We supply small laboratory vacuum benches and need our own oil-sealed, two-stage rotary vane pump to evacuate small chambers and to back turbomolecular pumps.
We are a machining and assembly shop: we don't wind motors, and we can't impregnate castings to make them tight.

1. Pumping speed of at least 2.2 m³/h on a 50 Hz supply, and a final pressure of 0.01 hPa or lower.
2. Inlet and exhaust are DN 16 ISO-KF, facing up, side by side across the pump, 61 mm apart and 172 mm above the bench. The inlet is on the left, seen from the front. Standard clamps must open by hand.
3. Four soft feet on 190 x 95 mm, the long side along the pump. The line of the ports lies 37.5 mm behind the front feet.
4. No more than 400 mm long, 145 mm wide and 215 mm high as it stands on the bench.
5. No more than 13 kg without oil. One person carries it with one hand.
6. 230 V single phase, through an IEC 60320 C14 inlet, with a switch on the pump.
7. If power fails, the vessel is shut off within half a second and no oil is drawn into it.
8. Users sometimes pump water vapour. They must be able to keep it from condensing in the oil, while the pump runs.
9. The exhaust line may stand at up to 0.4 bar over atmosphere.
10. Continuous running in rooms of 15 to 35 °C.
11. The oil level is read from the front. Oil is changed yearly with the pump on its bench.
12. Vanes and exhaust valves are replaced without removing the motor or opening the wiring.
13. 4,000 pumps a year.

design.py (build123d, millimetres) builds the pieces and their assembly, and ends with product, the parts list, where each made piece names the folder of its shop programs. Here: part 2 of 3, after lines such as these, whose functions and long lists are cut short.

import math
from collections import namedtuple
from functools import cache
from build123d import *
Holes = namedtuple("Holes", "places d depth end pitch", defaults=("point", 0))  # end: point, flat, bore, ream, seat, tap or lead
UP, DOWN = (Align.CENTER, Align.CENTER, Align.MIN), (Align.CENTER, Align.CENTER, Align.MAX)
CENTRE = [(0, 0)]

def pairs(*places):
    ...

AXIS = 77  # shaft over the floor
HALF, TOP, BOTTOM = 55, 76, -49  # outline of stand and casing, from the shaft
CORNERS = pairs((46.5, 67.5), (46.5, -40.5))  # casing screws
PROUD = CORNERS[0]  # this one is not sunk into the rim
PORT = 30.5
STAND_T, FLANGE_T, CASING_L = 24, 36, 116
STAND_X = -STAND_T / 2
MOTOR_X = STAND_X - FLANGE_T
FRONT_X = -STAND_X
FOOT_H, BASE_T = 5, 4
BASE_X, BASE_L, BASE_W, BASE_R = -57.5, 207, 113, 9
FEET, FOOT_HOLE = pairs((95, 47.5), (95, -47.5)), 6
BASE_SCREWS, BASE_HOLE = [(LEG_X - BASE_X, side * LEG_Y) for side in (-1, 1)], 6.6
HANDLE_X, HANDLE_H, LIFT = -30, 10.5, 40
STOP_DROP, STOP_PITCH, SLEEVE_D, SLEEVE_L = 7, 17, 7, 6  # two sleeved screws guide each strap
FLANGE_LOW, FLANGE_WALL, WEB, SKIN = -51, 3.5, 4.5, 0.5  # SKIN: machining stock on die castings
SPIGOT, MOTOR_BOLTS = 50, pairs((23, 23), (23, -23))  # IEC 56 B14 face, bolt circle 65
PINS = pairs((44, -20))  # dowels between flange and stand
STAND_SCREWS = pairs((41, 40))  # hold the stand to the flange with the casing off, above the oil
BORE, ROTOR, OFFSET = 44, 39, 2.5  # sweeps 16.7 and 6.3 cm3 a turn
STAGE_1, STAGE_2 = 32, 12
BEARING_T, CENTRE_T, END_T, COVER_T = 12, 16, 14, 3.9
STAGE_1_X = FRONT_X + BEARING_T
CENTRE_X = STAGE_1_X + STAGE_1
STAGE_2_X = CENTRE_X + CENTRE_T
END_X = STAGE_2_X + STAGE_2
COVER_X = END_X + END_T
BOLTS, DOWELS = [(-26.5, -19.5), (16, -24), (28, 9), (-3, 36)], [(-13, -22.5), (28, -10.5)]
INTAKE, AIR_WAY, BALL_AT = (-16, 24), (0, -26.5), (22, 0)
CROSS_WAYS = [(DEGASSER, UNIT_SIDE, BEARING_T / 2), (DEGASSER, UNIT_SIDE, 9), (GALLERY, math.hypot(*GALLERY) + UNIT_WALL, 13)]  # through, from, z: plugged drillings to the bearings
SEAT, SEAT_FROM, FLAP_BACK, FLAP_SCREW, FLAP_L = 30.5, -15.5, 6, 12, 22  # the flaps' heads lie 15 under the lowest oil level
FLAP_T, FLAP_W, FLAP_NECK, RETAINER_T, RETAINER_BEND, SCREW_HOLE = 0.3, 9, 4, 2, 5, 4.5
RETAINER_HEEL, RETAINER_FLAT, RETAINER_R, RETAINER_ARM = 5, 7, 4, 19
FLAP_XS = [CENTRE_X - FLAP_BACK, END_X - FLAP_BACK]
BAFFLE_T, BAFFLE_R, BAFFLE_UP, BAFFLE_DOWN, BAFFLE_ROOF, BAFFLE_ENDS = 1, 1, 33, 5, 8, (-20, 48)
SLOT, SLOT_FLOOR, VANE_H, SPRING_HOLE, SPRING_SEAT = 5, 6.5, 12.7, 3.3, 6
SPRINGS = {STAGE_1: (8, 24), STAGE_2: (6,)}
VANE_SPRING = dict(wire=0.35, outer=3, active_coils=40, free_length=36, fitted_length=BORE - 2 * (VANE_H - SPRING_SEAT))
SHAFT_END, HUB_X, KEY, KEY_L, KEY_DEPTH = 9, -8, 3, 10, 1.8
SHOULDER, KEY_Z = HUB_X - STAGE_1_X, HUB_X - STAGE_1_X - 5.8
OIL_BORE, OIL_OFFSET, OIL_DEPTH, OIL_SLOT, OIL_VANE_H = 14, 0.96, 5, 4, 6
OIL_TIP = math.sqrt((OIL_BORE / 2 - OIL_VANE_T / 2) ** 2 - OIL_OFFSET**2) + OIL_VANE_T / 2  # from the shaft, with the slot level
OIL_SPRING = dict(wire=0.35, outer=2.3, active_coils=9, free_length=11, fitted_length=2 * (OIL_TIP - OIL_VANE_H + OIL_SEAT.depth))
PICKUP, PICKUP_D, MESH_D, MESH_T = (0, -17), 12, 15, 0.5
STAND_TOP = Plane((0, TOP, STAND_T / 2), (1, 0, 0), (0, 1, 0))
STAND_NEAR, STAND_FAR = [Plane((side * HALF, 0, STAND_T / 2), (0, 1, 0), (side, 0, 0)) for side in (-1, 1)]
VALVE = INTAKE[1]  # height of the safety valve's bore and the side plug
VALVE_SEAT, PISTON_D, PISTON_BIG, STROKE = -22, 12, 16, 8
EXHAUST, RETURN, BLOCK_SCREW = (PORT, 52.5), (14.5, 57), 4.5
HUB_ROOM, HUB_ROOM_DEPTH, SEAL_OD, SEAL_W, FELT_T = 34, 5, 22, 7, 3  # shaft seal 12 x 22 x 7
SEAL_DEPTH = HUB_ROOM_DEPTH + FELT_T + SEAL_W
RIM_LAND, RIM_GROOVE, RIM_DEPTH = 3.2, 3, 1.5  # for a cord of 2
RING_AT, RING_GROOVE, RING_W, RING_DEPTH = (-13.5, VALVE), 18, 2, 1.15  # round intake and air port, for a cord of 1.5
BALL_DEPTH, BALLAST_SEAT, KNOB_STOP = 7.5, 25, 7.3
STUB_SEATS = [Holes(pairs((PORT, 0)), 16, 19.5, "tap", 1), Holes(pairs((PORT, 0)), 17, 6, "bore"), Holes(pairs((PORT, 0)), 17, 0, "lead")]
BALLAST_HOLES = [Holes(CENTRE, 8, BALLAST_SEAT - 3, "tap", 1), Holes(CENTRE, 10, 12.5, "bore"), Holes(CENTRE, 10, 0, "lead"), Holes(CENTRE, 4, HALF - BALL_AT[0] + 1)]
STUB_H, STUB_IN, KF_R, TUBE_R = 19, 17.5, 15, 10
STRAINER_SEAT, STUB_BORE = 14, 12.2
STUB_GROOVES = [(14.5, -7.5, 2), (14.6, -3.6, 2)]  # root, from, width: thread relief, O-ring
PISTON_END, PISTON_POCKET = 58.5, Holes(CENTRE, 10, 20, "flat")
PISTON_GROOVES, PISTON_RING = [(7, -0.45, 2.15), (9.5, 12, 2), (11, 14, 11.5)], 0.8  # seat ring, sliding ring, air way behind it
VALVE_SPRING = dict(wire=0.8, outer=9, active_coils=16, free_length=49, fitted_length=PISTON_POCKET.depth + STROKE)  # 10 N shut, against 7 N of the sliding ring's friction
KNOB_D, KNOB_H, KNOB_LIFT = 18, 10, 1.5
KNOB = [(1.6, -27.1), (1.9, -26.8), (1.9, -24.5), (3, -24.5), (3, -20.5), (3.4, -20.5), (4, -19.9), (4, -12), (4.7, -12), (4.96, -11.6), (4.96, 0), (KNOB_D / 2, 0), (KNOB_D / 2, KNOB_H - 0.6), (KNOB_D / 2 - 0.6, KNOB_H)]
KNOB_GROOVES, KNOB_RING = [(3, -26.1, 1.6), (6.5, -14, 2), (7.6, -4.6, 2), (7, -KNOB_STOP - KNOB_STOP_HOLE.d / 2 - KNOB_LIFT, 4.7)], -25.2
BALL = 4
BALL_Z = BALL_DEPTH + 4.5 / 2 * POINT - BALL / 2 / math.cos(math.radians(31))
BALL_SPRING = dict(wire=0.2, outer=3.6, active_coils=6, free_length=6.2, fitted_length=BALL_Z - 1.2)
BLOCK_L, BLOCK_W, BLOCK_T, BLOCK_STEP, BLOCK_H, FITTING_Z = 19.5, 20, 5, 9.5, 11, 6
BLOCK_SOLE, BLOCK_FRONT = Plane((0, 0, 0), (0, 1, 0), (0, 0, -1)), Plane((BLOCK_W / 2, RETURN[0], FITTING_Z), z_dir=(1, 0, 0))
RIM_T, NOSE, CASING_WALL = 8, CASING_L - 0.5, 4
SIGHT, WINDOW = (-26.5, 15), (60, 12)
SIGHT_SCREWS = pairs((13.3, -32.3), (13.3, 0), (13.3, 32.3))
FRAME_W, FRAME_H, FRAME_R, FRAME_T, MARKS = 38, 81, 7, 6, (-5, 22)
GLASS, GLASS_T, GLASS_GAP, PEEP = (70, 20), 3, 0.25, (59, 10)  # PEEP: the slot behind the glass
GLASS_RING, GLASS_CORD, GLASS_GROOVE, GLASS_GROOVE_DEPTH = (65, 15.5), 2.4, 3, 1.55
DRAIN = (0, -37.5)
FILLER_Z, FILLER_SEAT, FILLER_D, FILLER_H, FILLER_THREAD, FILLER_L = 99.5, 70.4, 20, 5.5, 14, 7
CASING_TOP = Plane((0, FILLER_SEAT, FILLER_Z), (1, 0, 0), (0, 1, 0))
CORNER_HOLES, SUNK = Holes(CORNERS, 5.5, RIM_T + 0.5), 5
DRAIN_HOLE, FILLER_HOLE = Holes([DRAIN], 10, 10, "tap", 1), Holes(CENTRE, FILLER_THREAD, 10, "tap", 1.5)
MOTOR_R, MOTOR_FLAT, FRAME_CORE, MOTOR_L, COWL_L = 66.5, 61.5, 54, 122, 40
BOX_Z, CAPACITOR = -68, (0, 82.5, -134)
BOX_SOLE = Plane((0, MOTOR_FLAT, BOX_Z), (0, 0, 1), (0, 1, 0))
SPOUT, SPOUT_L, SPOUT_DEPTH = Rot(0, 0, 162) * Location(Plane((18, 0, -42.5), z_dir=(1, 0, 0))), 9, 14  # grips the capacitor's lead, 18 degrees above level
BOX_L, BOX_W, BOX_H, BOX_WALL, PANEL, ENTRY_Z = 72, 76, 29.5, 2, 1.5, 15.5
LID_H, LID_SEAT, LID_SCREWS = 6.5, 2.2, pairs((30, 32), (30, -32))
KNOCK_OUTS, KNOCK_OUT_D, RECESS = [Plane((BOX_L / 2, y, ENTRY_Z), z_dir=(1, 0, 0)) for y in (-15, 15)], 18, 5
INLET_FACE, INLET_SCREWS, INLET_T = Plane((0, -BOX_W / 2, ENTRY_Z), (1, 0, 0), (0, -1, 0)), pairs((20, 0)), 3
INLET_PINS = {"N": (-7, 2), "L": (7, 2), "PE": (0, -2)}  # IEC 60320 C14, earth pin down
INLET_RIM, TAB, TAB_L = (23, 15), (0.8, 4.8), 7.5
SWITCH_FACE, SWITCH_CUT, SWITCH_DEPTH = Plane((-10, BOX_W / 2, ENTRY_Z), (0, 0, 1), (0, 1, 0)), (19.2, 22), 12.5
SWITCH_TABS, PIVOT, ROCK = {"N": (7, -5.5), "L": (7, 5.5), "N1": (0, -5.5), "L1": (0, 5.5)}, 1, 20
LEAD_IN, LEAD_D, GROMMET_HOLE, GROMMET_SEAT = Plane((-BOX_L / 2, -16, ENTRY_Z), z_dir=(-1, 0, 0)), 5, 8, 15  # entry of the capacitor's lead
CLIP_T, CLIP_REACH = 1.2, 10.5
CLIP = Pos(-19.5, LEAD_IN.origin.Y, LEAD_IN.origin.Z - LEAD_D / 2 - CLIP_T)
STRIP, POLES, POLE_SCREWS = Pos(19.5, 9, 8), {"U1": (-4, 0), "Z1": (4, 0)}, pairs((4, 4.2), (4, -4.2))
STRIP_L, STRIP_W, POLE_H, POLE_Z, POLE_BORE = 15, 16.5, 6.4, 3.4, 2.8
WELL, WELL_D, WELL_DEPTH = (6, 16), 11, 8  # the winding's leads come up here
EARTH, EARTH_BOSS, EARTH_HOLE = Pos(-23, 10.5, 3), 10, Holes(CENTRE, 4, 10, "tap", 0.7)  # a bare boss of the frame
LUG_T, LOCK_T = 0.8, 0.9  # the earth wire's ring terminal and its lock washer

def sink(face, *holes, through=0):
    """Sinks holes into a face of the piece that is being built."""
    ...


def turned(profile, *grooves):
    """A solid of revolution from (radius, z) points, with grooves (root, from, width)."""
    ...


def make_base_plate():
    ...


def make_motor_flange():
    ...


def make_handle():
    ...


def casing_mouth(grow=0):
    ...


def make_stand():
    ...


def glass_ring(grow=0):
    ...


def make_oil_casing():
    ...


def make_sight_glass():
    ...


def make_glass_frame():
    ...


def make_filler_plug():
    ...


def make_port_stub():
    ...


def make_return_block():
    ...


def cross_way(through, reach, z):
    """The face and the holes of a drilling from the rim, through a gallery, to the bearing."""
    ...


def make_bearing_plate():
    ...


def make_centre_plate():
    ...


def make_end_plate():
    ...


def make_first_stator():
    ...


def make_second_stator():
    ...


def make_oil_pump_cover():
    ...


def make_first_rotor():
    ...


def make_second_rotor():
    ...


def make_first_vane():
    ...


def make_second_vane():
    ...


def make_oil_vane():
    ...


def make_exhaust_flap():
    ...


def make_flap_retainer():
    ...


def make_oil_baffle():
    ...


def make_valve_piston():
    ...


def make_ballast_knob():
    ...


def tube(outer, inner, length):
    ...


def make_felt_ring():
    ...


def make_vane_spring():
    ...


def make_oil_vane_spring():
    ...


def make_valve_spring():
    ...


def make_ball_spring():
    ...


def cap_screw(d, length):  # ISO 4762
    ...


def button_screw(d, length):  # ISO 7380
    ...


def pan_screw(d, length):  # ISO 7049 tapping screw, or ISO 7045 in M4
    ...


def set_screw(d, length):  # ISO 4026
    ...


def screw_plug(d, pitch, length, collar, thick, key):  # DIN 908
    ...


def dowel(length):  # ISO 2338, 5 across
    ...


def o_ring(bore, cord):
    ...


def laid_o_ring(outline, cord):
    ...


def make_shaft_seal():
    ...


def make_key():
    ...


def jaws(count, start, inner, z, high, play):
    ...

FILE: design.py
def make_coupling_hub():
    with BuildPart() as hub:
        add(tube(30, SHAFT_END, 11))
        add(jaws(2, 45, 8, 11, 11.5, 0.1))
        Box(KEY, SHAFT_END / 2 + 1.4, 11, align=(Align.CENTER, Align.MIN, Align.MIN), mode=Mode.SUBTRACT)
        sink(Plane((0, 15, 6.5), z_dir=(0, 1, 0)), Holes(CENTRE, 4, 10, "flat"))
    return hub.part


def make_coupling_spider():
    with BuildPart() as spider:
        add(tube(15.4, 10, 10))
        add(jaws(4, 0, 6, 0, 10, 0))
    return spider.part


def make_foot():
    return turned([(5.5, 0), (6.5, 1), (6.5, FOOT_H), (FOOT_HOLE / 2, FOOT_H), (FOOT_HOLE / 2, FOOT_H + BASE_T), (4, FOOT_H + BASE_T), (3.8, FOOT_H + BASE_T + 3), (2.8, FOOT_H + BASE_T + 3.8)])


def make_strainer():
    with BuildPart() as cone:
        add(turned([(2.5, -14), (5.8, 0), (7.4, 0), (7.4, 1)]))
        add(turned([(2.1, -13.6), (5.4, 0), (5.4, 1)]), mode=Mode.SUBTRACT)
        with PolarLocations(4, 8), Locations((0, 0, -7)):  # the mesh's open area
            Box(5, 1.4, 11, mode=Mode.SUBTRACT)
    return cone.part


def make_oil_strainer():
    with BuildPart() as disc:
        Cylinder(MESH_D / 2, MESH_T, align=DOWN)
        with GridLocations(2.2, 2.2, 4, 4):  # the mesh's open area
            Box(1.7, 1.7, MESH_T, align=DOWN, mode=Mode.SUBTRACT)
    return disc.part


def make_hose_fitting():
    with BuildPart() as fitting:
        add(turned([(2.5, -4.5), (2.5, 0), (3.9, 0), (3.9, 3.5), (4, 3.5), (4, 11.5), (2, 11.5), (2, 17.5)]))
        with BuildSketch(Plane.XY.offset(0.8)):
            RegularPolygon(4.05, 6, major_radius=False)
        extrude(amount=2.7)
        Hole(1.25, 20)
    return fitting.part


def make_union_nut():
    with BuildPart() as nut:
        add(turned([(4.4, 0), (5, 0.6), (5, 9.4), (4.4, 10)]))
        with PolarLocations(5.2, 12):
            Cylinder(0.6, 10, align=UP, mode=Mode.SUBTRACT)
        add(turned([(4, 0), (4, 8), (3.2, 8), (3.2, 10)]), mode=Mode.SUBTRACT)
    return nut.part


def make_blanking_cap():
    with BuildPart() as cap:
        add(turned([(3.7, 0), (3.7, 1), (3.2, 1), (3.2, 10), (2.6, 10.6)]))
        Cylinder(2, 6, align=UP, mode=Mode.SUBTRACT)
    return cap.part


def motor_outline(less=0):
    """Round, with four flats."""
    with BuildSketch() as outline:
        Circle(MOTOR_R - less)
        Rectangle(2 * (MOTOR_FLAT - less), 2 * (MOTOR_FLAT - less), mode=Mode.INTERSECT)
    return outline.sketch


def make_motor_frame():
    with BuildPart() as frame:
        with BuildSketch(Plane.XY.offset(-1)):
            with Locations(*[(0, side * y) for side in (-1, 1) for y in (20, 27, 34, 41)]):
                Rectangle(2 * MOTOR_R, 2.2)
            with GridLocations(8, 0, 11, 1):
                Rectangle(2.2, 2 * MOTOR_R)
            RectangleRounded(2 * MOTOR_FLAT - 1, 28, 3)  # flat pads on both sides
            add(motor_outline(), mode=Mode.INTERSECT)
            Circle(FRAME_CORE)
            Rectangle(BOX_W - 6, MOTOR_FLAT, align=(Align.CENTER, Align.MIN))
        extrude(amount=2 - MOTOR_L)
        with Locations((0, 0, 1 - MOTOR_L)):  # fan end shield, with four lugs for the cowl
            Cylinder(FRAME_CORE - 1, 9, align=DOWN)
            with PolarLocations(MOTOR_R - 8.2, 4, 45):
                Box(14.2, 6, 9, align=DOWN)
        add(turned([(40, -1), (40, 0), (SPIGOT / 2, 0), (SPIGOT / 2, 2.5)]))
        sink(Plane.XY, Holes(MOTOR_BOLTS, 5, 10, "flat"))
        with Locations(BOX_SOLE), Locations(EARTH):
            Cylinder(EARTH_BOSS / 2, EARTH.position.Z, align=DOWN)
        sink(Location(BOX_SOLE) * EARTH, EARTH_HOLE)
        sink(BOX_SOLE, Holes([WELL], WELL_D, WELL_DEPTH, "flat"))
        Hole(SHAFT_END / 2 + 0.05)
    return frame.part


def make_motor_cowl():
    with BuildPart() as cowl:
        for less, mode in ((0, Mode.ADD), (1, Mode.SUBTRACT)):
            with BuildPart(mode=mode) as shell:
                add(turned([(MOTOR_R - 14 - less, less - COWL_L), (MOTOR_R + 1 - less, 12 + less - COWL_L), (MOTOR_R + 1 - less, 0)]))
                fillet(shell.edges().filter_by(GeomType.CIRCLE).sort_by(Axis.Z)[:2], 8)
                extrude(motor_outline(less), -COWL_L, mode=Mode.INTERSECT)
        with BuildSketch(Plane.XY.offset(-COWL_L)):  # air grille
            for r in (44, 36, 28, 20):
                Circle(r)
                Circle(r - 5, mode=Mode.SUBTRACT)
            with PolarLocations(0, 3):
                Rectangle(2 * MOTOR_R, 4, mode=Mode.SUBTRACT)
        extrude(amount=1, mode=Mode.SUBTRACT)
        with PolarLocations(MOTOR_R - 0.5, 4, 45), Locations(Plane.YZ), Locations((0, -4.5)):  # the heads of its screws
            add(turned([(4, 0), (4, 2.5), (2.6, 4.2)]))
    return cowl.part


def make_motor_shaft():
    with BuildPart() as shaft:
        add(turned([(12, -MOTOR_L - 32), (12, -MOTOR_L - 12), (SHAFT_END / 2, -MOTOR_L - 12), (SHAFT_END / 2, 19.5), (4, 20)]))
        with PolarLocations(29, 7), Locations((0, 0, -MOTOR_L - 22)):  # fan
            Box(38, 2, 18)
        with Locations(Plane((0, SHAFT_END / 2 - KEY_DEPTH, 11), (0, 0, 1), (0, 1, 0))):
            add(make_key())
    return shaft.part


def make_terminal_box():
    recesses = [*[(face, KNOCK_OUT_D) for face in KNOCK_OUTS], (LEAD_IN, GROMMET_SEAT)]
    with BuildPart() as box:
        with BuildSketch():
            RectangleRounded(BOX_L, BOX_W, 4)
        extrude(amount=BOX_H)
        with BuildSketch(Plane.XY.offset(BOX_WALL)):  # the room, with a post for each lid screw
            Rectangle(BOX_L - 2 * BOX_WALL, BOX_W - 2 * BOX_WALL)
            with Locations(*LID_SCREWS):
                RectangleRounded(10, 10, 3, mode=Mode.SUBTRACT)
        extrude(amount=BOX_H, mode=Mode.SUBTRACT)
        for face, d in recesses:
            with Locations(face):
                Cylinder(d / 2 + PANEL, RECESS + PANEL, align=DOWN)
                Cylinder(d / 2, RECESS, align=DOWN, mode=Mode.SUBTRACT)
        with Locations(INLET_FACE):  # blind bosses keep the inlet's screws from the wiring
            Box(INLET_RIM[0] + 0.4, INLET_RIM[1] + 0.4, BOX_WALL, align=DOWN, mode=Mode.SUBTRACT)
            with Locations(*INLET_SCREWS):
                Cylinder(3.5, 9, align=DOWN)
        with Locations(SWITCH_FACE):
            Box(SWITCH_CUT[0] + 0.2, SWITCH_CUT[1], BOX_WALL, align=DOWN, mode=Mode.SUBTRACT)
        with Locations(CLIP * Pos(0, 6.5)):  # seat of the clip
            Box(10, 18, CLIP.position.Z, align=DOWN)
        with Locations(STRIP * Pos(0, 0, 3)):  # seat of the terminal strip: a peg, four cheeks and two hooks
            Box(18, 16, STRIP.position.Z + 3, align=DOWN)
            Box(STRIP_L + 0.4, 16, 3, align=DOWN, mode=Mode.SUBTRACT)
            add(turned([(1.2, -3), (1.2, 0), (0.6, 1)]))
            with Locations(*pairs((8, 0))):
                Box(3, 7, STRIP.position.Z + 3 - BOX_WALL, align=DOWN, mode=Mode.SUBTRACT)
        with BuildSketch(Plane(STRIP * Location(Plane.XZ))):
            with Locations((STRIP_L / 2 + 0.2, POLE_H + 0.2)):
                Polygon((0, -13), (1.3, -13), (1.3, 2.5), (0.5, 2.5), (-0.8, 0.4), (-0.8, 0), (0, 0), align=None)
            mirror(about=Plane.YZ)
        extrude(amount=2.5, both=True)
        with Locations(WELL):  # a collar lines the frame's edge
            Cylinder(WELL_D / 2 - 0.2, WELL_DEPTH / 2, align=DOWN)
            Hole(WELL_D / 2 - PANEL)
        with Locations(EARTH):
            Cylinder(EARTH_BOSS / 2 + 0.5, EARTH.position.Z, align=DOWN, mode=Mode.SUBTRACT)
        sink(LEAD_IN, Holes(CENTRE, GROMMET_HOLE, RECESS + PANEL, "flat"))
        sink(Plane.XY.offset(BOX_H), Holes(LID_SCREWS, 2.8, 12, "flat"))
        sink(INLET_FACE, Holes(INLET_SCREWS, 2.3, 7.5, "flat"))
        sink(CLIP, Holes([(0, CLIP_REACH)], 2.8, 10.5, "flat"))
    return box.part


def lid_room(wall):
    with BuildSketch() as room:
        Rectangle(BOX_L - 2 * wall, BOX_W - 2 * wall)
        with Locations(*LID_SCREWS):
            RectangleRounded(6 + 2 * wall, 6 + 2 * wall, 1 + wall, mode=Mode.SUBTRACT)
    return room.sketch


def make_terminal_box_lid():
    with BuildPart() as lid:
        with BuildSketch():
            RectangleRounded(BOX_L + 1.5, BOX_W + 1.5, 4.7)
        extrude(amount=LID_H)
        chamfer(lid.edges().group_by(Axis.Z)[-1], 4.4)
        with BuildSketch(Plane.XY.offset(LID_H)):
            RectangleRounded(42, 52, 2)
        extrude(amount=-0.4, mode=Mode.SUBTRACT)
        extrude(lid_room(BOX_WALL + 0.2), -2)  # lip
        extrude(lid_room(2 * BOX_WALL), 4, both=True, mode=Mode.SUBTRACT)
        with Locations(Plane.XY.offset(LID_H)), Locations(*LID_SCREWS):
            CounterBoreHole(1.95, 5.5, LID_H - LID_SEAT)
    return lid.part


def make_mains_inlet():  # IEC 60320 C14
    with BuildPart() as inlet:
        with BuildSketch():
            RectangleRounded(30, 24, 3)
            with Locations(*INLET_SCREWS):
                Circle(5.5)
            make_hull()
        extrude(amount=INLET_T)
        with BuildSketch():
            Polygon((-14, 10), (-14, -4.5), (-8.5, -10), (8.5, -10), (14, -4.5), (14, 10), align=None)
        extrude(amount=18)
        with BuildSketch(Plane.XY.offset(18)):
            Polygon((-12.3, 8.3), (-12.3, -3.3), (-7.3, -8.3), (7.3, -8.3), (12.3, -3.3), (12.3, 8.3), align=None)
        extrude(amount=-16.5, mode=Mode.SUBTRACT)
        with BuildSketch():  # a rim round the tabs locates it in the wall
            Rectangle(*INLET_RIM)
            offset(amount=-1, mode=Mode.SUBTRACT)
        extrude(amount=-BOX_WALL)
        with Locations(*INLET_PINS.values()):
            add(make_mains_inlet_pin(), mode=Mode.SUBTRACT)
        with Locations(*INLET_SCREWS):
            Hole(1.6)
    return inlet.part


def make_mains_inlet_pin():
    with BuildPart() as pin:
        with Locations((0, 0, 1.5)):
            Box(2, 4, 14, align=UP)
            Box(*TAB, 1.5 + TAB_L, align=DOWN)
    return pin.part


def make_mains_switch():
    long, wide = SWITCH_CUT
    with BuildPart() as housing:
        with BuildSketch():
            RectangleRounded(21, 24, 1)
        extrude(amount=2)
        chamfer(housing.edges().group_by(Axis.Z)[-1], 0.5)
        Box(long - 0.3, wide - 0.3, SWITCH_DEPTH, align=DOWN)
        with BuildSketch(Plane.XZ):  # snap wedges
            Polygon((long / 2 - 0.2, -0.8), (long / 2 - 0.2, -8), (long / 2 + 0.55, -2.9), align=None)
            mirror(about=Plane.YZ)
        extrude(amount=5, both=True)
        with Locations(*[(x, y, -SWITCH_DEPTH) for x, y in SWITCH_TABS.values()]):
            Box(*TAB, TAB_L, align=DOWN)
        with Locations((0, 0, PIVOT)):
            Box(long - 2.3, wide - 1.7, 11, mode=Mode.SUBTRACT)
            Cylinder(0.65, wide - 0.8, rotation=(90, 0, 0), mode=Mode.SUBTRACT)
    return housing.part


def make_switch_rocker():
    r, tilt = SWITCH_CUT[0] / 2 - 1.3, ROCK / 2
    rise = r * math.tan(math.radians(tilt))
    on, off = [Plane(Location((side * 0.55 * r, 0, 1.3 + 0.55 * rise), (0, -side * tilt, 0))) for side in (1, -1)]
    with BuildPart() as rocker:
        with BuildSketch(Plane.XZ):
            Circle(r)
            Polygon((0, 1.3), (r, 1.3 + rise), (r, -2), (-r, -2), (-r, 1.3 + rise), align=None, mode=Mode.INTERSECT)
        extrude(amount=SWITCH_CUT[1] / 2 - 1, both=True)
        Cylinder(0.6, SWITCH_CUT[1] - 0.9, rotation=(90, 0, 0))
        with BuildSketch(on):
            Rectangle(0.4 * r, 0.6)
        with BuildSketch(off):
            Circle(0.2 * r)
            Circle(0.2 * r - 0.5, mode=Mode.SUBTRACT)
        extrude(amount=-0.2, mode=Mode.SUBTRACT)
    with BuildPart() as tipped:
        with Locations(Location((0, 0, PIVOT), (0, -tilt, 0))):
            add(rocker.part)
    return tipped.part


def make_terminal_strip():
    with BuildPart() as housing:
        Box(STRIP_L - 2, 5.1, 2.5, align=UP)
        with Locations(*POLES.values()):
            Box(7, STRIP_W, POLE_H, align=UP)
            with Locations((0, 0, POLE_Z)):
                Cylinder(2.23, STRIP_W, rotation=(90, 0, 0), mode=Mode.SUBTRACT)
        with Locations(*POLE_SCREWS):
            with Locations((0, 0, POLE_H)):
                Cylinder(3.05, 13 - POLE_H, align=UP)
            with Locations((0, 0, 13)):
                CounterBoreHole(1.75, 2.25, 7.4, 13 - POLE_Z)
        Hole(1.35)
    return housing.part


def make_strip_tubes():
    with BuildPart() as tubes:
        with Locations(*POLES.values()), Locations(Location((0, 0, POLE_Z), (90, 0, 0))):
            Cylinder(2.2, STRIP_W - 4)
            Cylinder(POLE_BORE / 2, STRIP_W, mode=Mode.SUBTRACT)
        with Locations(*POLE_SCREWS), Locations((0, 0, POLE_Z)):
            Cylinder(1.28, POLE_H, align=UP, mode=Mode.SUBTRACT)
    return tubes.part


def make_strip_clamp_screws():
    with BuildPart() as screws:
        with Locations(*POLE_SCREWS):
            add(turned([(1.25, POLE_Z + POLE_BORE / 2), (1.25, 9.75), (2, 9.75), (2, 11.5)]))
            with Locations((0, 0, 11.5)):
                Box(5, 0.8, 1.8, mode=Mode.SUBTRACT)
    return screws.part


def make_grommet():
    with BuildPart() as grommet:
        with Locations((0, 0, 0.9), (0, 0, -PANEL - 0.9)):
            Cylinder(6, 1.8)
        fillet(grommet.edges().filter_by(GeomType.CIRCLE), 0.7)
        Cylinder(GROMMET_HOLE / 2, PANEL, align=DOWN)
        Hole(LEAD_D / 2)
    return grommet.part


def make_lead_clip():
    with BuildPart() as clip:
        with BuildSketch(Plane.YZ):
            Rectangle(CLIP_REACH + 5, 2 * CLIP_T, align=Align.MIN)
            with Locations((0, LEAD_D / 2 + CLIP_T)):
                Circle(LEAD_D / 2 + CLIP_T)
                Circle(LEAD_D / 2, mode=Mode.SUBTRACT)
        extrude(amount=5, both=True)
        with Locations((0, CLIP_REACH)):
            Hole(2.2)
    return clip.part


def make_capacitor():
    """Along z, with its end caps, its clamp band and the lug that ties it to the terminal box."""
    with BuildPart() as can:
        add(turned([(18, -50), (19.5, -48.5), (19.5, -28), (18.7, -28), (18.7, -12), (19.2, -12), (19.2, 12), (18.7, 12), (18.7, 28), (19.5, 28), (19.5, 48.5), (18, 50)]))
        with Locations((0, -8, 0)):
            Box(BOX_Z - BOX_L / 2 - CAPACITOR[2], 3, 24, align=(Align.MAX, Align.CENTER, Align.CENTER))
        with Locations(SPOUT):
            Cone(4.5, 3.4, SPOUT_L, align=UP)
            Cylinder(LEAD_D / 2, 2 * SPOUT_DEPTH, mode=Mode.SUBTRACT)
    return can.part


def at(point, way=(0, 0, 1), across=None):
    return Location(Plane(point, x_dir=across, z_dir=way))


def shaft(x, y=0, z=0):
    return at((x, y, AXIS + z), (1, 0, 0), (0, 1, 0))


if __name__ == "__main__":
    AHEAD, BACK, FAR, NEAR, ABOVE, BELOW = (1, 0, 0), (-1, 0, 0), (0, 1, 0), (0, -1, 0), (0, 0, 1), (0, 0, -1)
    DECK, VALVE_Z, NOSE_X = AXIS + TOP, AXIS + VALVE, FRONT_X + CASING_L
    motor, piston, knob = shaft(MOTOR_X), at((0, VALVE_SEAT, VALVE_Z), FAR), at((0, HALF, AXIS), FAR)
    box, capacitor = motor * Location(BOX_SOLE), motor * at(CAPACITOR, AHEAD, BELOW)
    lid, inlet, switch, grommet = box * Pos(0, 0, BOX_H), box * Location(INLET_FACE), box * Location(SWITCH_FACE), box * Location(LEAD_IN.offset(-RECESS))
    strip, clip, earth, spout = box * STRIP, box * CLIP, box * EARTH, capacitor * SPOUT
    hubs = [shaft(HUB_X - 35), at((HUB_X, 0, AXIS), BACK, NEAR)]
    ports = [Pos(0, side * PORT, DECK) for side in (-1, 1)]
    stops = [at((HANDLE_X, side * HALF, DECK - drop), (0, side, 0)) for side in (-1, 1) for drop in (STOP_DROP, STOP_DROP + STOP_PITCH)]
    flaps = [at((x, -SEAT, AXIS + FLAP_SCREW), NEAR, AHEAD) for x in FLAP_XS]
    plugs = [at((0, -HALF, VALVE_Z), NEAR), shaft(NOSE_X, *DRAIN)]
    valve_plug, sight = at((0, HALF, VALVE_Z), FAR), shaft(NOSE_X, *SIGHT)
    filler, fitting = Pos(FRONT_X + FILLER_Z, 0, AXIS + FILLER_SEAT), Pos(0, 0, DECK) * Location(BLOCK_FRONT)
    stages = [(STAGE_1_X, STAGE_1), (STAGE_2_X, STAGE_2)]
    vanes = [[shaft(x + width / 2, OFFSET) * Rot(0, 0, turn) * Pos(BORE / 2 - VANE_H, 0) for turn in (0, 180)] for x, width in stages]
    spring_xs, spring_end = [x + z for x, width in stages for z in SPRINGS[width]], VANE_SPRING["fitted_length"] / 2
    oil_x, oil_end = COVER_X - OIL_DEPTH / 2, OIL_SPRING["fitted_length"] / 2
    spring_floor, ball_x = VALVE_SEAT + PISTON_END - PISTON_POCKET.depth, FRONT_X - BALL_Z
    assembly = Compound(children=[
        Pos(BASE_X, 0, FOOT_H) * make_base_plate(),  # Base plate
        *[Pos(BASE_X + x, y) * make_foot() for x, y in FEET],  # Foot
        *[at((BASE_X + x, y, FOOT_H), BELOW) * button_screw(6, 16) for x, y in BASE_SCREWS],  # Base screw
        motor * make_motor_flange(),  # Motor flange
        Pos(HANDLE_X, 0, DECK) * make_handle(),  # Handle
        *[place * tube(SLEEVE_D, 5.3, SLEEVE_L) for place in stops],  # Stop sleeve
        *[place * Pos(0, 0, SLEEVE_L) * tube(10, 5.3, 1) for place in stops],  # Stop washer
        *[place * Pos(0, 0, SLEEVE_L + 1) * button_screw(5, 16) for place in stops],  # Stop screw
        motor * make_motor_frame(),  # Motor frame
        motor * Pos(0, 0, -MOTOR_L) * make_motor_cowl(),  # Motor cowl
        motor * make_motor_shaft(),  # Motor shaft
        box * make_terminal_box(),  # Terminal box
        lid * make_terminal_box_lid(),  # Terminal box lid
        *[lid * Pos(x, y, LID_SEAT) * pan_screw(3.5, 13) for x, y in LID_SCREWS],  # Motor lid screw
        inlet * make_mains_inlet(),  # Mains inlet
        *[inlet * Pos(x, y, INLET_T) * pan_screw(2.9, 9.5) for x, y in INLET_SCREWS],  # Mains inlet screw
        *[inlet * Pos(x, y) * make_mains_inlet_pin() for x, y in INLET_PINS.values()],  # Mains inlet pin
        switch * make_mains_switch(),  # Mains switch
        switch * make_switch_rocker(),  # Switch rocker
        strip * make_terminal_strip(),  # Terminal strip
        strip * make_strip_tubes(),  # Strip tubes
        strip * make_strip_clamp_screws(),  # Strip clamp screws
        earth * Pos(0, 0, LUG_T) * tube(7.6, 4.1, LOCK_T),  # Earth lock washer
        earth * Pos(0, 0, LUG_T + LOCK_T) * pan_screw(4, 10),  # Earth screw
        grommet * make_grommet(),  # Grommet
        clip * make_lead_clip(),  # Lead clip
        clip * Pos(0, CLIP_REACH, 2 * CLIP_T) * tube(9, 4.3, 0.8),  # Clip washer
        clip * Pos(0, CLIP_REACH, 2 * CLIP_T + 0.8) * pan_screw(3.5, 13),  # Clip screw
        capacitor * make_capacitor(),  # Capacitor
        *[shaft(MOTOR_X + WEB, *place) * cap_screw(5, 12) for place in MOTOR_BOLTS],  # Motor screw
        *[place * make_coupling_hub() for place in hubs],  # Coupling hub
        shaft(HUB_X - 22.5) * make_coupling_spider(),  # Coupling spider
        *[place * at((0, SHAFT_END / 2 - KEY_DEPTH + KEY + 8, 6.5), FAR) * set_screw(4, 8) for place in hubs],  # Hub screw
        Pos(STAGE_1_X + KEY_Z, 0, AXIS + SHAFT_END / 2 - KEY_DEPTH) * make_key(),  # Key
        *[shaft(STAND_X - 6, *place) * dowel(12) for place in PINS],  # Flange dowel
        shaft(STAND_X) * make_stand(),  # Stand
        *[shaft(FRONT_X, *place) * tube(9, 5.2, 1) for place in STAND_SCREWS],  # Stand screw ring
        *[shaft(FRONT_X + 1, *place) * cap_screw(5, 35) for place in STAND_SCREWS],  # Stand screw
        shaft(STAND_X + HUB_ROOM_DEPTH) * make_felt_ring(),  # Felt ring
        shaft(STAND_X + SEAL_DEPTH - SEAL_W) * make_shaft_seal(),  # Shaft seal
        *[place * make_port_stub() for place in ports],  # Port stub
        *[place * Pos(0, 0, STUB_GROOVES[1][1] + 1) * o_ring(14.5, 1.5) for place in ports],  # Stub O-ring
        ports[0] * Pos(0, 0, STRAINER_SEAT) * make_strainer(),  # Strainer
        Pos(0, 0, DECK) * make_return_block(),  # Return block
        Pos(0, RETURN[0], DECK - RING_DEPTH / 2) * o_ring(4.5, 1.5),  # Block O-ring
        Pos(0, BLOCK_SCREW, DECK + BLOCK_T) * cap_screw(5, 12),  # Block screw
        fitting * make_hose_fitting(),  # Hose fitting
        fitting * Pos(0, 0, 4.5) * make_union_nut(),  # Union nut
        fitting * Pos(0, 0, 11.5) * make_blanking_cap(),  # Blanking cap
        piston * make_valve_piston(),  # Valve piston
        piston * Pos(0, 0, PISTON_RING) * o_ring(7, 2),  # Valve O-ring
        piston * Pos(0, 0, PISTON_GROOVES[1][1] + 1) * o_ring(9.5, 1.5),  # Piston O-ring
        at((0, spring_floor, VALVE_Z), FAR) * make_valve_spring(),  # Valve spring
        valve_plug * tube(22, 18.2, 1.5),  # Valve plug ring
        valve_plug * Pos(0, 0, 1.5) * screw_plug(18, 1.5, 12, 23, 4, 8),  # Valve plug
        *[place * tube(14, 10.2, 1) for place in plugs],  # Plug ring
        *[place * Pos(0, 0, 1) * screw_plug(10, 1, 8, 14, 3, 5) for place in plugs],  # Screw plug
        knob * make_ballast_knob(),  # Ballast knob
        knob * Pos(0, 0, KNOB_RING) * o_ring(3, 1.5),  # Ballast seat O-ring
        knob * Pos(0, 0, KNOB_GROOVES[2][1] + 1) * o_ring(7.5, 1.5),  # Ballast stem O-ring
        at((STAND_X, HALF - KNOB_STOP, AXIS), BACK) * set_screw(3, 8),  # Knob stop screw
        shaft(ball_x, *BALL_AT) * Sphere(BALL / 2),  # Non-return ball
        shaft(FRONT_X - BALL_SPRING["fitted_length"], *BALL_AT) * make_ball_spring(),  # Ball spring
        shaft(FRONT_X - RING_DEPTH / 2, *RING_AT) * o_ring(16.5, 1.5),  # Intake O-ring
        *[shaft(FRONT_X - 7, *place) * dowel(60) for place in DOWELS],  # Rear dowel
        *[shaft(COVER_X - 32.5, *place) * dowel(32) for place in DOWELS],  # Front dowel
        shaft(FRONT_X) * make_bearing_plate(),  # Bearing plate
        shaft(STAGE_1_X) * make_first_stator(),  # First stator
        shaft(CENTRE_X) * make_centre_plate(),  # Centre plate
        shaft(STAGE_2_X) * make_second_stator(),  # Second stator
        shaft(END_X) * make_end_plate(),  # End plate
        shaft(COVER_X) * make_oil_pump_cover(),  # Oil pump cover
        shaft(COVER_X, *PICKUP) * make_oil_strainer(),  # Oil strainer
        *[shaft(x) * Location(cross_way(*way)[0]) * set_screw(3, 3) for x, way in zip((FRONT_X, CENTRE_X, CENTRE_X), CROSS_WAYS)],  # Gallery plug
        *[shaft(COVER_X + COVER_T, *place) * cap_screw(5, 100) for place in BOLTS],  # Unit bolt
        shaft(STAGE_1_X) * make_first_rotor(),  # First rotor
        shaft(STAGE_2_X) * make_second_rotor(),  # Second rotor
        *[place * make_first_vane() for place in vanes[0]],  # First vane
        *[place * make_second_vane() for place in vanes[1]],  # Second vane
        *[at((x, OFFSET - spring_end, AXIS), FAR) * make_vane_spring() for x in spring_xs],  # Vane spring
        *[shaft(oil_x) * Rot(0, 0, turn) * Pos(OIL_TIP - OIL_VANE_H, 0) * make_oil_vane() for turn in (0, 180)],  # Oil vane
        at((oil_x, -oil_end, AXIS), FAR) * make_oil_vane_spring(),  # Oil vane spring
        *[place * make_exhaust_flap() for place in flaps],  # Exhaust flap
        *[place * Pos(0, 0, FLAP_T) * make_flap_retainer() for place in flaps],  # Flap retainer
        flaps[0] * Pos(0, 0, FLAP_T + RETAINER_T) * make_oil_baffle(),  # Oil baffle
        *[place * Pos(0, 0, FLAP_T + RETAINER_T + BAFFLE_T) * cap_screw(4, 10) for place in flaps],  # Flap screw
        shaft(FRONT_X - RIM_DEPTH / 2) * laid_o_ring(casing_mouth(RIM_LAND), 2),  # Casing O-ring
        shaft(FRONT_X) * make_oil_casing(),  # Oil casing
        *[shaft(FRONT_X + RIM_T - SUNK, *place) * cap_screw(5, 35) for place in CORNERS[1:]],  # Casing screw
        shaft(FRONT_X + RIM_T, *PROUD) * cap_screw(5, 40),  # Long casing screw
        sight * Pos(0, 0, (GLASS_GAP - GLASS_GROOVE_DEPTH) / 2) * laid_o_ring(glass_ring(), GLASS_CORD),  # Glass O-ring
        sight * Pos(0, 0, GLASS_GAP) * make_sight_glass(),  # Sight glass
        sight * make_glass_frame(),  # Glass frame
        *[sight * Pos(x, y, FRAME_T) * button_screw(3, 12) for x, y in SIGHT_SCREWS],  # Frame screw
        filler * Pos(0, 0, RING_DEPTH / 2) * o_ring(14, 1.5),  # Filler O-ring
        filler * make_filler_plug(),  # Filler plug
    ])

    def made(folder, material, finish, **more):
        return {"folder": folder, "material": material, "finish": finish, **more}

    def bought(name, material, finish, **more):
        return {"bought": name, "material": material, "finish": finish, **more}

    def thread(d, pitch, start, end, male=True):
        return {"male": male, "d": d, "pitch": pitch, "from": list(start), "to": list(end)}

    def axial(d, pitch, start, end):
        return [thread(d, pitch, (0, 0, start), (0, 0, end))]

    def tapped(face, *holes):
        return [thread(h.d, h.pitch, face.from_local_coords(p), face.from_local_coords((*p, -h.depth)), False) for h in holes if h.end == "tap" for p in h.places]

    def seal(size):
        return bought(f"ORING {size}", "rubber FKM", "black rubber")

    def copies(name, count):
        return [f"{name}-{k + 1}" for k in range(count)]

    def put(names, way, travel=30):
        return {"put": [n if n[0] == "@" or n[-1].isdigit() else n + "-1" for n in ([names] if isinstance(names, str) else names)], "from": list(way), "travel": travel}

    def group(name, first, *rest):
        return {"group": name, "steps": [{"put": [first] if isinstance(first, str) else first}, *rest]}

    def spot(place, *point):
        return [round(v, 2) for v in (place * Pos(*point)).position]

    def led(*points):
        return [spot(box, *point) for point in points]

    def wire_end(copy, by, point, out, **more):
        return {"on": copy, "by": by, "at": point, "out": out, **more}

    GREY, BLACK, RED, IRON = "#c3c6c2 paint", "#23232b paint", "#c4202c plastic", "#77797c iron"
    MOTOR = "single-phase capacitor motor 230 V 150 W 2850 rpm, clockwise seen on its shaft, IEC 56 B14, with thermal protector, four winding leads, earth boss, terminal box and 6.3 uF 450 V capacitor"
    COUPLING, FITTING = "jaw coupling 14, 30 x 35, bores 9, 12.5 N m", "straight hose fitting M5 for 6 x 4 hose, with sealing ring, union nut and blanking cap"
    MOTOR_PARTS = ["Motor frame-1", "Motor cowl-1", "Motor shaft-1", "Terminal box-1", "Capacitor-1"]
    INLET = "IEC appliance inlet C14, 10 A 250 V, surface mounted, screwed, 4.8 mm tabs"
    SWITCH, TERMINALS = "rectangular rocker switch 21 x 24, cut-out 19.2 x 22, 2-pole, 6 A", "terminal strip, 2 poles, 2.5 mm2, 450 V, 24 A"
    PUMPS = [(stage, f"{stage} stator-1", x + width / 2, VANE_H, BORE / 2, OFFSET, (BORE / 2 + OFFSET, BORE / 2 - OFFSET)) for stage, (x, width) in zip(("First", "Second"), stages)]
    PUMPS += [("Oil", "End plate-1", oil_x, OIL_VANE_H, OIL_BORE / 2, OIL_OFFSET, (OIL_TIP, OIL_TIP))]
    VANES = [(f"{stage.lower()} vane {k + 1}", f"{stage} vane-{k + 1}", wall, [x, side * (tip - high / 2), AXIS], [0, side, 0], [r - off - tip, r + off - tip])
             for stage, wall, x, high, r, off, tips in PUMPS for k, (side, tip) in enumerate(zip((1, -1), tips))]
    DRIVEN = [("Flange dowel", "Motor flange-1"), ("Rear dowel", "Stand-1")]

    LOCKED = [*zip(copies("Hub screw", 2), copies("Coupling hub", 2)), *zip(copies("Gallery plug", 3), ("Bearing plate-1", "Centre plate-1", "Centre plate-1")),
              *zip(copies("Flap screw", 2), ("First stator-1", "Second stator-1")), ("Knob stop screw-1", "Stand-1"), ("Block screw-1", "Stand-1")]
    KNOB_OPEN = 360 * KNOB_LIFT
    MOTOR_AMPS, CAPACITOR_AMPS = 1.3, 0.7
    ON_INLET = {net: wire_end(f"Mains inlet pin-{k + 1}", "spade 4.8", spot(inlet, *pin, -TAB_L), FAR, row=ABOVE) for k, (net, pin) in enumerate(INLET_PINS.items())}
    ON_SWITCH = {net: wire_end("Mains switch-1", "spade 4.8", spot(switch, *tab, -SWITCH_DEPTH - TAB_L), NEAR, row=AHEAD) for net, tab in SWITCH_TABS.items()}
    STRIP_NEAR, STRIP_FAR = [{f"strip {net}": wire_end("Strip tubes-1", "ferrule", spot(strip, x, side * (STRIP_W / 2 - 2), POLE_Z), (0, side, 0)) for net, (x, _) in POLES.items()} for side in (-1, 1)]

    product = {
        "name": "Two-stage rotary vane vacuum pump",
        "yearly": 4000,
        "pieces": {
            "Base plate": made("base_plate", "mild steel S235", "#a3a9a4 paint"),
            "Motor flange": made("motor_flange", "aluminium A380", "#34333d paint"),
            "Handle": made("handle", "PA6-GF30", RED),
            "Stand": made("stand", "aluminium 6061-T6", GREY, threads=[*tapped(STAND_TOP, *STUB_SEATS), *tapped(STAND_FAR, *BALLAST_HOLES)]),
            "Felt ring": made("felt_ring", "felt", "grey felt"),
            "Port stub": made("port_stub", "stainless steel 304", "stainless steel", threads=axial(16, 1, -STUB_IN, STUB_GROOVES[0][1])),
            "Return block": made("return_block", "aluminium 6061-T6", "aluminium"),
            "Valve piston": made("valve_piston", "stainless steel 303", "stainless steel"),
            "Valve spring": made("valve_spring", "spring steel", "steel"),
            "Ballast knob": made("ballast_knob", "aluminium 6061-T6", "black anodised aluminium", threads=axial(8, 1, KNOB[5][1], KNOB_GROOVES[1][1])),
            "Ball spring": made("ball_spring", "spring steel", "steel"),
            "Bearing plate": made("bearing_plate", "cast iron", IRON),
            "First stator": made("first_stator", "cast iron", IRON),
            "Centre plate": made("centre_plate", "cast iron", IRON),
            "Second stator": made("second_stator", "cast iron", IRON),
            "End plate": made("end_plate", "cast iron", IRON),
            "Oil pump cover": made("oil_pump_cover", "mild steel S235", "steel"),
            "First rotor": made("first_rotor", "alloy steel 42CrMo4", "steel"),
            "Second rotor": made("second_rotor", "alloy steel 42CrMo4", "steel"),
            "First vane": made("first_vane", "phenolic laminate", "#8a5a2b plastic"),
            "Second vane": made("second_vane", "phenolic laminate", "#8a5a2b plastic"),
            "Oil vane": made("oil_vane", "phenolic laminate", "#8a5a2b plastic"),
            "Vane spring": made("vane_spring", "spring steel", "steel"),
            "Oil vane spring": made("oil_vane_spring", "spring steel", "steel"),
            "Exhaust flap": made("exhaust_flap", "stainless spring steel 301", "stainless steel", flexible=True),
            "Flap retainer": made("flap_retainer", "steel DC01", "steel"),
            "Oil baffle": made("oil_baffle", "steel DC01", "steel"),
            "Oil casing": made("oil_casing", "aluminium A380", GREY, threads=tapped(CASING_TOP, FILLER_HOLE)),
            "Sight glass": made("sight_glass", "borosilicate glass 3.3", "clear"),
            "Glass frame": made("glass_frame", "PA6-GF30", "#a52338 plastic"),
            "Filler plug": made("filler_plug", "PA6-GF30", RED, threads=axial(FILLER_THREAD, FILLER_HOLE.pitch, -FILLER_L, 0)),
            "Motor frame": bought(MOTOR, "aluminium", BLACK, grams=4300, threads=[*tapped(Plane.XY, Holes(MOTOR_BOLTS, 5, 10, "tap", 0.8)), *tapped(Plane(Location(BOX_SOLE) * EARTH), EARTH_HOLE)]),
            "Motor cowl": bought(MOTOR, "mild steel", BLACK, grams=170),
            "Motor shaft": bought(MOTOR, "steel C45", "steel"),
            "Terminal box": bought(MOTOR, "PA6-GF30 V0", "#2b2a31 plastic", grams=55),
            "Terminal box lid": bought(MOTOR, "PA6-GF30 V0", "#2b2a31 plastic", grams=25),
            "Capacitor": bought(MOTOR, "PP", "#26262d plastic", grams=130),
            "Motor lid screw": {"bought": "TAPPING 3.5x13", "finish": "zinc steel"},
            "Mains inlet": bought(INLET, "PA6 V0", "#2b2a31 plastic", grams=9),
            "Mains inlet pin": bought(INLET, "brass", "nickel"),
            "Mains inlet screw": {"bought": "TAPPING 2.9x9.5", "finish": "zinc steel"},
            "Mains switch": bought(SWITCH, "PA6 V0", "black plastic", grams=4.9),
            "Switch rocker": bought(SWITCH, "PA6 V0", "black plastic", grams=1.6),
            "Terminal strip": bought(TERMINALS, "PA6", "white plastic", grams=1.8),
            "Strip tubes": bought(TERMINALS, "brass", "brass", grams=1.9, threads=[thread(2.5, 0.45, (*p, 4.8), (*p, 5.4), False) for p in POLE_SCREWS]),
            "Strip clamp screws": bought(TERMINALS, "steel", "zinc steel", grams=0.8, threads=[thread(2.5, 0.45, (*p, 4.8), (*p, 9.75)) for p in POLE_SCREWS]),
            "Earth lock washer": bought("spring lock washer M4, DIN 127 B, 4.1 x 7.6 x 0.9", "spring steel", "zinc steel"),
            "Earth screw": {"bought": "ISO7045 M4x10", "finish": "zinc steel"},
            "Grommet": bought("rubber grommet for an 8 mm hole, 8 x 5, 1.5 mm panel", "rubber", "black rubber", grams=0.5),
            "Lead clip": bought("nylon P-clip 5 mm, 10 wide, M4, black", "PA6", "black plastic", grams=0.6, flexible=True),
            "Clip washer": {"bought": "ISO7089 M4", "finish": "zinc steel"},
            "Clip screw": {"bought": "TAPPING 3.5x13", "finish": "zinc steel"},
            "Coupling hub": bought(COUPLING, "steel", "steel", grams=63, threads=[thread(4, 0.7, (0, 15, 6.5), (0, 5.9, 6.5), False)]),
            "Coupling spider": bought(COUPLING, "polyurethane rubber", "red", grams=4.5),
            "Key": bought("parallel key DIN6885 A 3 x 3 x 10, steel C45", "steel C45", "bright steel"),
            "Shaft seal": bought("rotary shaft seal 12 x 22 x 7, type A, FKM", "rubber FKM", "black rubber", grams=4),
            "Foot": bought("push-in rubber foot 13 x 5, for a hole of 6 in 4 mm plate", "rubber", "#6b6d6c rubber"),
            "Strainer": bought("cone strainer DN 16, stainless mesh", "stainless steel 304", "stainless steel"),
            "Oil strainer": bought("filter disc 15 x 0.5, stainless mesh 0.2", "stainless steel 304", "stainless steel"),
            "Hose fitting": bought(FITTING, "aluminium", "aluminium", threads=[*axial(5, 0.8, -4.5, 0), *axial(8, 0.75, 3.5, 11.5)]),
            "Union nut": bought(FITTING, "aluminium", "#0f86b8 paint", threads=[thread(8, 0.75, (0, 0, 0), (0, 0, 8), False)]),
            "Blanking cap": bought(FITTING, "PA6", "black plastic"),
            "Screw plug": bought("screw plug DIN908 M10x1, stainless, hexagon socket 5", "stainless steel 304", "stainless steel", threads=axial(10, 1, -1.5, -8)),
            "Valve plug": bought("screw plug DIN908 M18x1.5, steel, hexagon socket 8", "mild steel S235", "zinc steel", threads=axial(18, 1.5, -2.25, -12)),
            "Plug ring": bought("flat sealing ring DIN 7603 10 x 14 x 1, aluminium, for M10", "aluminium", "aluminium"),
            "Valve plug ring": bought("flat sealing ring DIN 7603 18 x 22 x 1.5, aluminium, for M18", "aluminium", "aluminium"),
            "Stand screw ring": bought("flat sealing ring DIN 7603 5 x 9 x 1, aluminium, for M5", "aluminium", "aluminium"),
            "Casing O-ring": bought("O-ring 123 x 2, FKM", "rubber FKM", "black rubber"),
            "Glass O-ring": bought("O-ring 44.6 x 2.4, FKM", "rubber FKM", "black rubber"),
            "Stub O-ring": seal("14.5x1.5"),
            "Block O-ring": seal("4.5x1.5"),
            "Valve O-ring": seal("7x2"),
            "Piston O-ring": seal("9.5x1.5"),
            "Ballast seat O-ring": seal("3x1.5"),
            "Ballast stem O-ring": seal("7.5x1.5"),
            "Intake O-ring": seal("16.5x1.5"),
            "Filler O-ring": seal("14x1.5"),
            "Non-return ball": {"bought": "BALL 4"},
            "Base screw": {"bought": "ISO7380 M6x16"},
            "Stop sleeve": bought("spacer sleeve 7 x 5.3 x 6, brass, for M5", "brass", "brass"),
            "Stop washer": {"bought": "ISO7089 M5", "finish": "brass"},
            "Stop screw": {"bought": "ISO7380 M5x16", "finish": "brass"},
            "Motor screw": {"bought": "ISO4762 M5x12"},
            "Hub screw": {"bought": "ISO4026 M4x8"},
            "Block screw": {"bought": "ISO4762 M5x12", "finish": "zinc steel"},
            "Stand screw": {"bought": "ISO4762 M5x35"},
            "Knob stop screw": {"bought": "ISO4026 M3x8"},
            "Gallery plug": {"bought": "ISO4026 M3x3"},
            "Unit bolt": {"bought": "ISO4762 M5x100"},
            "Flap screw": {"bought": "ISO4762 M4x10"},
            "Casing screw": {"bought": "ISO4762 M5x35", "finish": "zinc steel"},
            "Long casing screw": {"bought": "ISO4762 M5x40", "finish": "zinc steel"},
            "Frame screw": {"bought": "ISO7380 M3x12", "finish": "zinc steel"},
            "Flange dowel": {"bought": "ISO2338 5x12"},
            "Rear dowel": {"bought": "ISO2338 5x60"},
            "Front dowel": {"bought": "ISO2338 5x32"},
        },
        "bodies": {
            "frame": [],
            "rotor": ["Motor shaft-1", *copies("Coupling hub", 2), "Coupling spider-1", *copies("Hub screw", 2), "Key-1", "First rotor-1", "Second rotor-1"],
            **{name: [copy] for name, copy, *_ in VANES},
            "piston": ["Valve piston-1", "Valve O-ring-1", "Piston O-ring-1"],
            "knob": ["Ballast knob-1", "Ballast seat O-ring-1", "Ballast stem O-ring-1"],
            "ball": ["Non-return ball-1"],
            "handle": ["Handle-1"],
            "rocker": ["Switch rocker-1"],
        },
        "joins": [
            *[[foot, "Base plate-1", "snap"] for foot in copies("Foot", 4)],
            *[[pin, seat, "press"] for name, seat in DRIVEN for pin in copies(name, 2)],
            *[[screw, seat, "glue"] for screw, seat in LOCKED],  # thread locker, which seals and which a key undoes
            ["Shaft seal-1", "Stand-1", "press"],
            ["Strainer-1", "Port stub-1", "rests"],
            *[[part, "Terminal box-1", "snap"] for part in ("Mains switch-1", "Terminal strip-1", "Grommet-1")],
        ],
        "joints": [
            {"name": "motor", "type": "hinge", "on": "frame", "moves": "rotor", "at": [0, 0, AXIS], "axis": BACK},
            *[{"name": name, "type": "slide", "on": "rotor", "moves": name, "at": middle, "axis": out, "range": throw} for name, _, _, middle, out, throw in VANES],
            {"name": "safety valve", "type": "slide", "on": "frame", "moves": "piston", "at": [0, 0, VALVE_Z], "axis": FAR, "range": [0, STROKE], "holds_by": "load"},  # opened by the oil pump's pressure
            {"name": "ballast", "type": "screw", "on": "frame", "moves": "knob", "at": [0, HALF, AXIS], "axis": FAR, "pitch": 1, "range": [0, KNOB_OPEN], "holds_by": ["Ballast stem O-ring-1", "Stand-1"]},
            {"name": "non-return", "type": "slide", "on": "frame", "moves": "ball", "at": [ball_x, BALL_AT[0], AXIS], "axis": AHEAD, "range": [0, 1], "holds_by": "load"},  # air lifts it about 1; only its closed spring would stop it, at 3.7
            {"name": "handle", "type": "slide", "on": "frame", "moves": "handle", "at": [HANDLE_X, 0, DECK], "axis": ABOVE, "range": [0, LIFT], "holds_by": "hand"},
            {"name": "switch", "type": "hinge", "on": "frame", "moves": "rocker", "at": spot(switch, 0, 0, PIVOT), "axis": AHEAD, "range": [0, ROCK]},
        ],
        "stops": [
            {"joint": "safety valve", "at": 0, "between": ["Valve O-ring-1", "Stand-1"]},
            {"joint": "safety valve", "at": STROKE, "between": ["Valve piston-1", "Valve plug-1"]},
            {"joint": "ballast", "at": 0, "between": ["Ballast knob-1", "Stand-1"]},
            {"joint": "ballast", "at": KNOB_OPEN, "between": ["Ballast knob-1", "Knob stop screw-1"]},
            {"joint": "non-return", "at": 0, "between": ["Non-return ball-1", "Stand-1"]},
            {"joint": "handle", "at": 0, "between": ["Handle-1", "Motor flange-1"]},
            {"joint": "handle", "at": LIFT, "between": ["Handle-1", "Stop sleeve-2"]},
        ],
        "followers": [{"joint": name, "between": [copy, wall], "toward": 1} for name, copy, wall, *_ in VANES],
        "limbs": [{"name": f"flap {k + 1}", "of": f"Exhaust flap-{k + 1}", "box": [[-FLAP_W, -FLAP_L - FLAP_W, -1], [FLAP_W, -RETAINER_FLAT, 1]],
                   "at": [x, -SEAT - FLAP_T / 2, AXIS + FLAP_SCREW - RETAINER_FLAT], "axis": BACK, "range": [0, RETAINER_BEND]} for k, x in enumerate(FLAP_XS)],
        "springs": [
            *[{"copy": f"Vane spring-{k + 1}", "from": [f"{stage} vane 2", [x, OFFSET - spring_end, AXIS]], "to": [f"{stage} vane 1", [x, OFFSET + spring_end, AXIS]]} for k, (x, stage) in enumerate(zip(spring_xs, ("first", "first", "second")))],
            {"copy": "Oil vane spring-1", "from": ["oil vane 2", [oil_x, -oil_end, AXIS]], "to": ["oil vane 1", [oil_x, oil_end, AXIS]]},
            {"copy": "Valve spring-1", "from": ["piston", [0, spring_floor, VALVE_Z]], "to": ["frame", [0, spring_floor + VALVE_SPRING["fitted_length"], VALVE_Z]]},
            {"copy": "Ball spring-1", "from": ["ball", [FRONT_X - BALL_SPRING["fitted_length"], BALL_AT[0], AXIS]], "to": ["frame", [FRONT_X, BALL_AT[0], AXIS]]},
        ],
        "harnesses": [  # all but the capacitor lead's loop lies in the terminal box
            {"name": "Capacitor lead", "after": "Lead clip-1",
             "ends": {"capacitor": wire_end("Capacitor-1", "lead", spot(spout, 0, 0, -SPOUT_DEPTH), Plane(spout).z_dir), **STRIP_NEAR},
             "holds": {"spout": {"by": "Capacitor-1", "at": spot(spout, 0, 0, SPOUT_L - 2), "along": Plane(spout).z_dir},
                       "clip": {"by": "Lead clip-1", "at": spot(clip, 0, 0, CLIP_T + LEAD_D / 2), "along": AHEAD, "after": "Clip screw-1"},
                       "fork": {"at": spot(clip, 6, 0, CLIP_T + LEAD_D / 2), "along": AHEAD}},
             "runs": [{"via": ["capacitor", SPOUT_DEPTH + SPOUT_L - 2, "spout", 94, *led((-33, -43, 37), (-35, -41, 46), (-40, -32, 50), (-43, -21, 46), (-44, -16, 36), (-43, -16, 22), (-36, -16, 16)), "clip", 6, "fork"], "cover": "sleeve"},
                      ["fork", 40, *led((-7, -14, 11), (0, -14, 6), (11, -12, 8)), "strip U1"], ["fork", 55, *led((-7, -17, 10), (0, -19, 4), (18, -16, 7)), "strip Z1"]],
             "wires": [["U1", "capacitor.1", "strip U1.1", "0.75 mm2 black silicone", CAPACITOR_AMPS], ["Z1", "capacitor.2", "strip Z1.1", "0.75 mm2 red silicone", CAPACITOR_AMPS]]},
            {"name": "Earth", "after": "Mains inlet screw-2",
             "ends": {"inlet PE": ON_INLET["PE"], "frame": wire_end("Motor frame-1", "ring M4", spot(earth, 0, 0, 0), AHEAD, row=ABOVE)},
             "runs": [["inlet PE", 46, *led((2, -11, 12), (6, -2, 7), (0, 8, 5)), "frame"]],
             "wires": [["PE", "inlet PE.1", "frame.1", "0.75 mm2 green-yellow"]]},
            {"name": "Winding leads", "after": "Mains switch-1",  # L1 passes the protector in the winding's head and becomes U1; the main winding lies between U1 and N1, the auxiliary between Z1 and N1
             "ends": {"winding": wire_end("Motor frame-1", "lead", spot(box, *WELL, -WELL_DEPTH), ABOVE), "switch L1": ON_SWITCH["L1"], "switch N1": ON_SWITCH["N1"], **STRIP_FAR},
             "holds": {"fork": {"at": spot(box, *WELL, 5), "along": ABOVE}},
             "runs": [{"via": ["winding", WELL_DEPTH + 5, "fork"], "cover": "sleeve"},
                      ["fork", 40, *led((8, 9, 14), (8, 2, 15), (1.5, -2, 15.5)), "switch L1"], ["fork", 60, *led((10, 8, 15), (9, -4, 16), (-4, -7, 15), (-13, -3, 15)), "switch N1"],
                      ["fork", 40, *led((4, 23, 14), (10, 30, 13)), "strip U1"], ["fork", 52, *led((7, 24, 19), (17, 31, 17)), "strip Z1"]],
             "wires": [["L1", "winding.1", "switch L1.1", "0.5 mm2 brown silicone", MOTOR_AMPS], ["N1", "winding.2", "switch N1.1", "0.5 mm2 blue silicone", MOTOR_AMPS],
                       ["U1", "winding.3", "strip U1.1", "0.5 mm2 black silicone", CAPACITOR_AMPS], ["Z1", "winding.4", "strip Z1.1", "0.5 mm2 red silicone", CAPACITOR_AMPS]]},
            *[{"name": name, "after": "Mains switch-1",
               "ends": {f"inlet {net}": ON_INLET[net], f"switch {net}": ON_SWITCH[net]},
               "runs": [[f"inlet {net}", 34, *led((x, -6, 27)), f"switch {net}"]],
               "wires": [[net, f"inlet {net}.1", f"switch {net}.1", f"0.75 mm2 {colour}", MOTOR_AMPS]]} for name, net, colour, x in (("Live", "L", "brown", 2), ("Neutral", "N", "blue", -12))],
        ],
        "order": [
            group("drive", MOTOR_PARTS, put("Grommet", AHEAD, 10), put(["Terminal strip", "Strip tubes", "Strip clamp screws"], ABOVE), put("Lead clip", ABOVE), put("Clip washer", ABOVE), put("Clip screw", ABOVE),
                  put(["Mains inlet", *copies("Mains inlet pin", 3)], NEAR), put(copies("Mains inlet screw", 2), NEAR), put("Earth lock washer", ABOVE), put("Earth screw", ABOVE, 40),
                  put(["Mains switch", "Switch rocker"], FAR), put("Terminal box lid", ABOVE), put(copies("Motor lid screw", 4), ABOVE),
                  put("Coupling hub-1", AHEAD), put("Hub screw-1", ABOVE), put("Motor flange", AHEAD, 60), put(copies("Motor screw", 4), AHEAD, 50), put(copies("Flange dowel", 2), AHEAD)),
            group("piston", "Valve piston-1", put(["Valve O-ring", "Piston O-ring"], NEAR)),
            group("knob", "Ballast knob-1", put(["Ballast seat O-ring", "Ballast stem O-ring"], NEAR)),
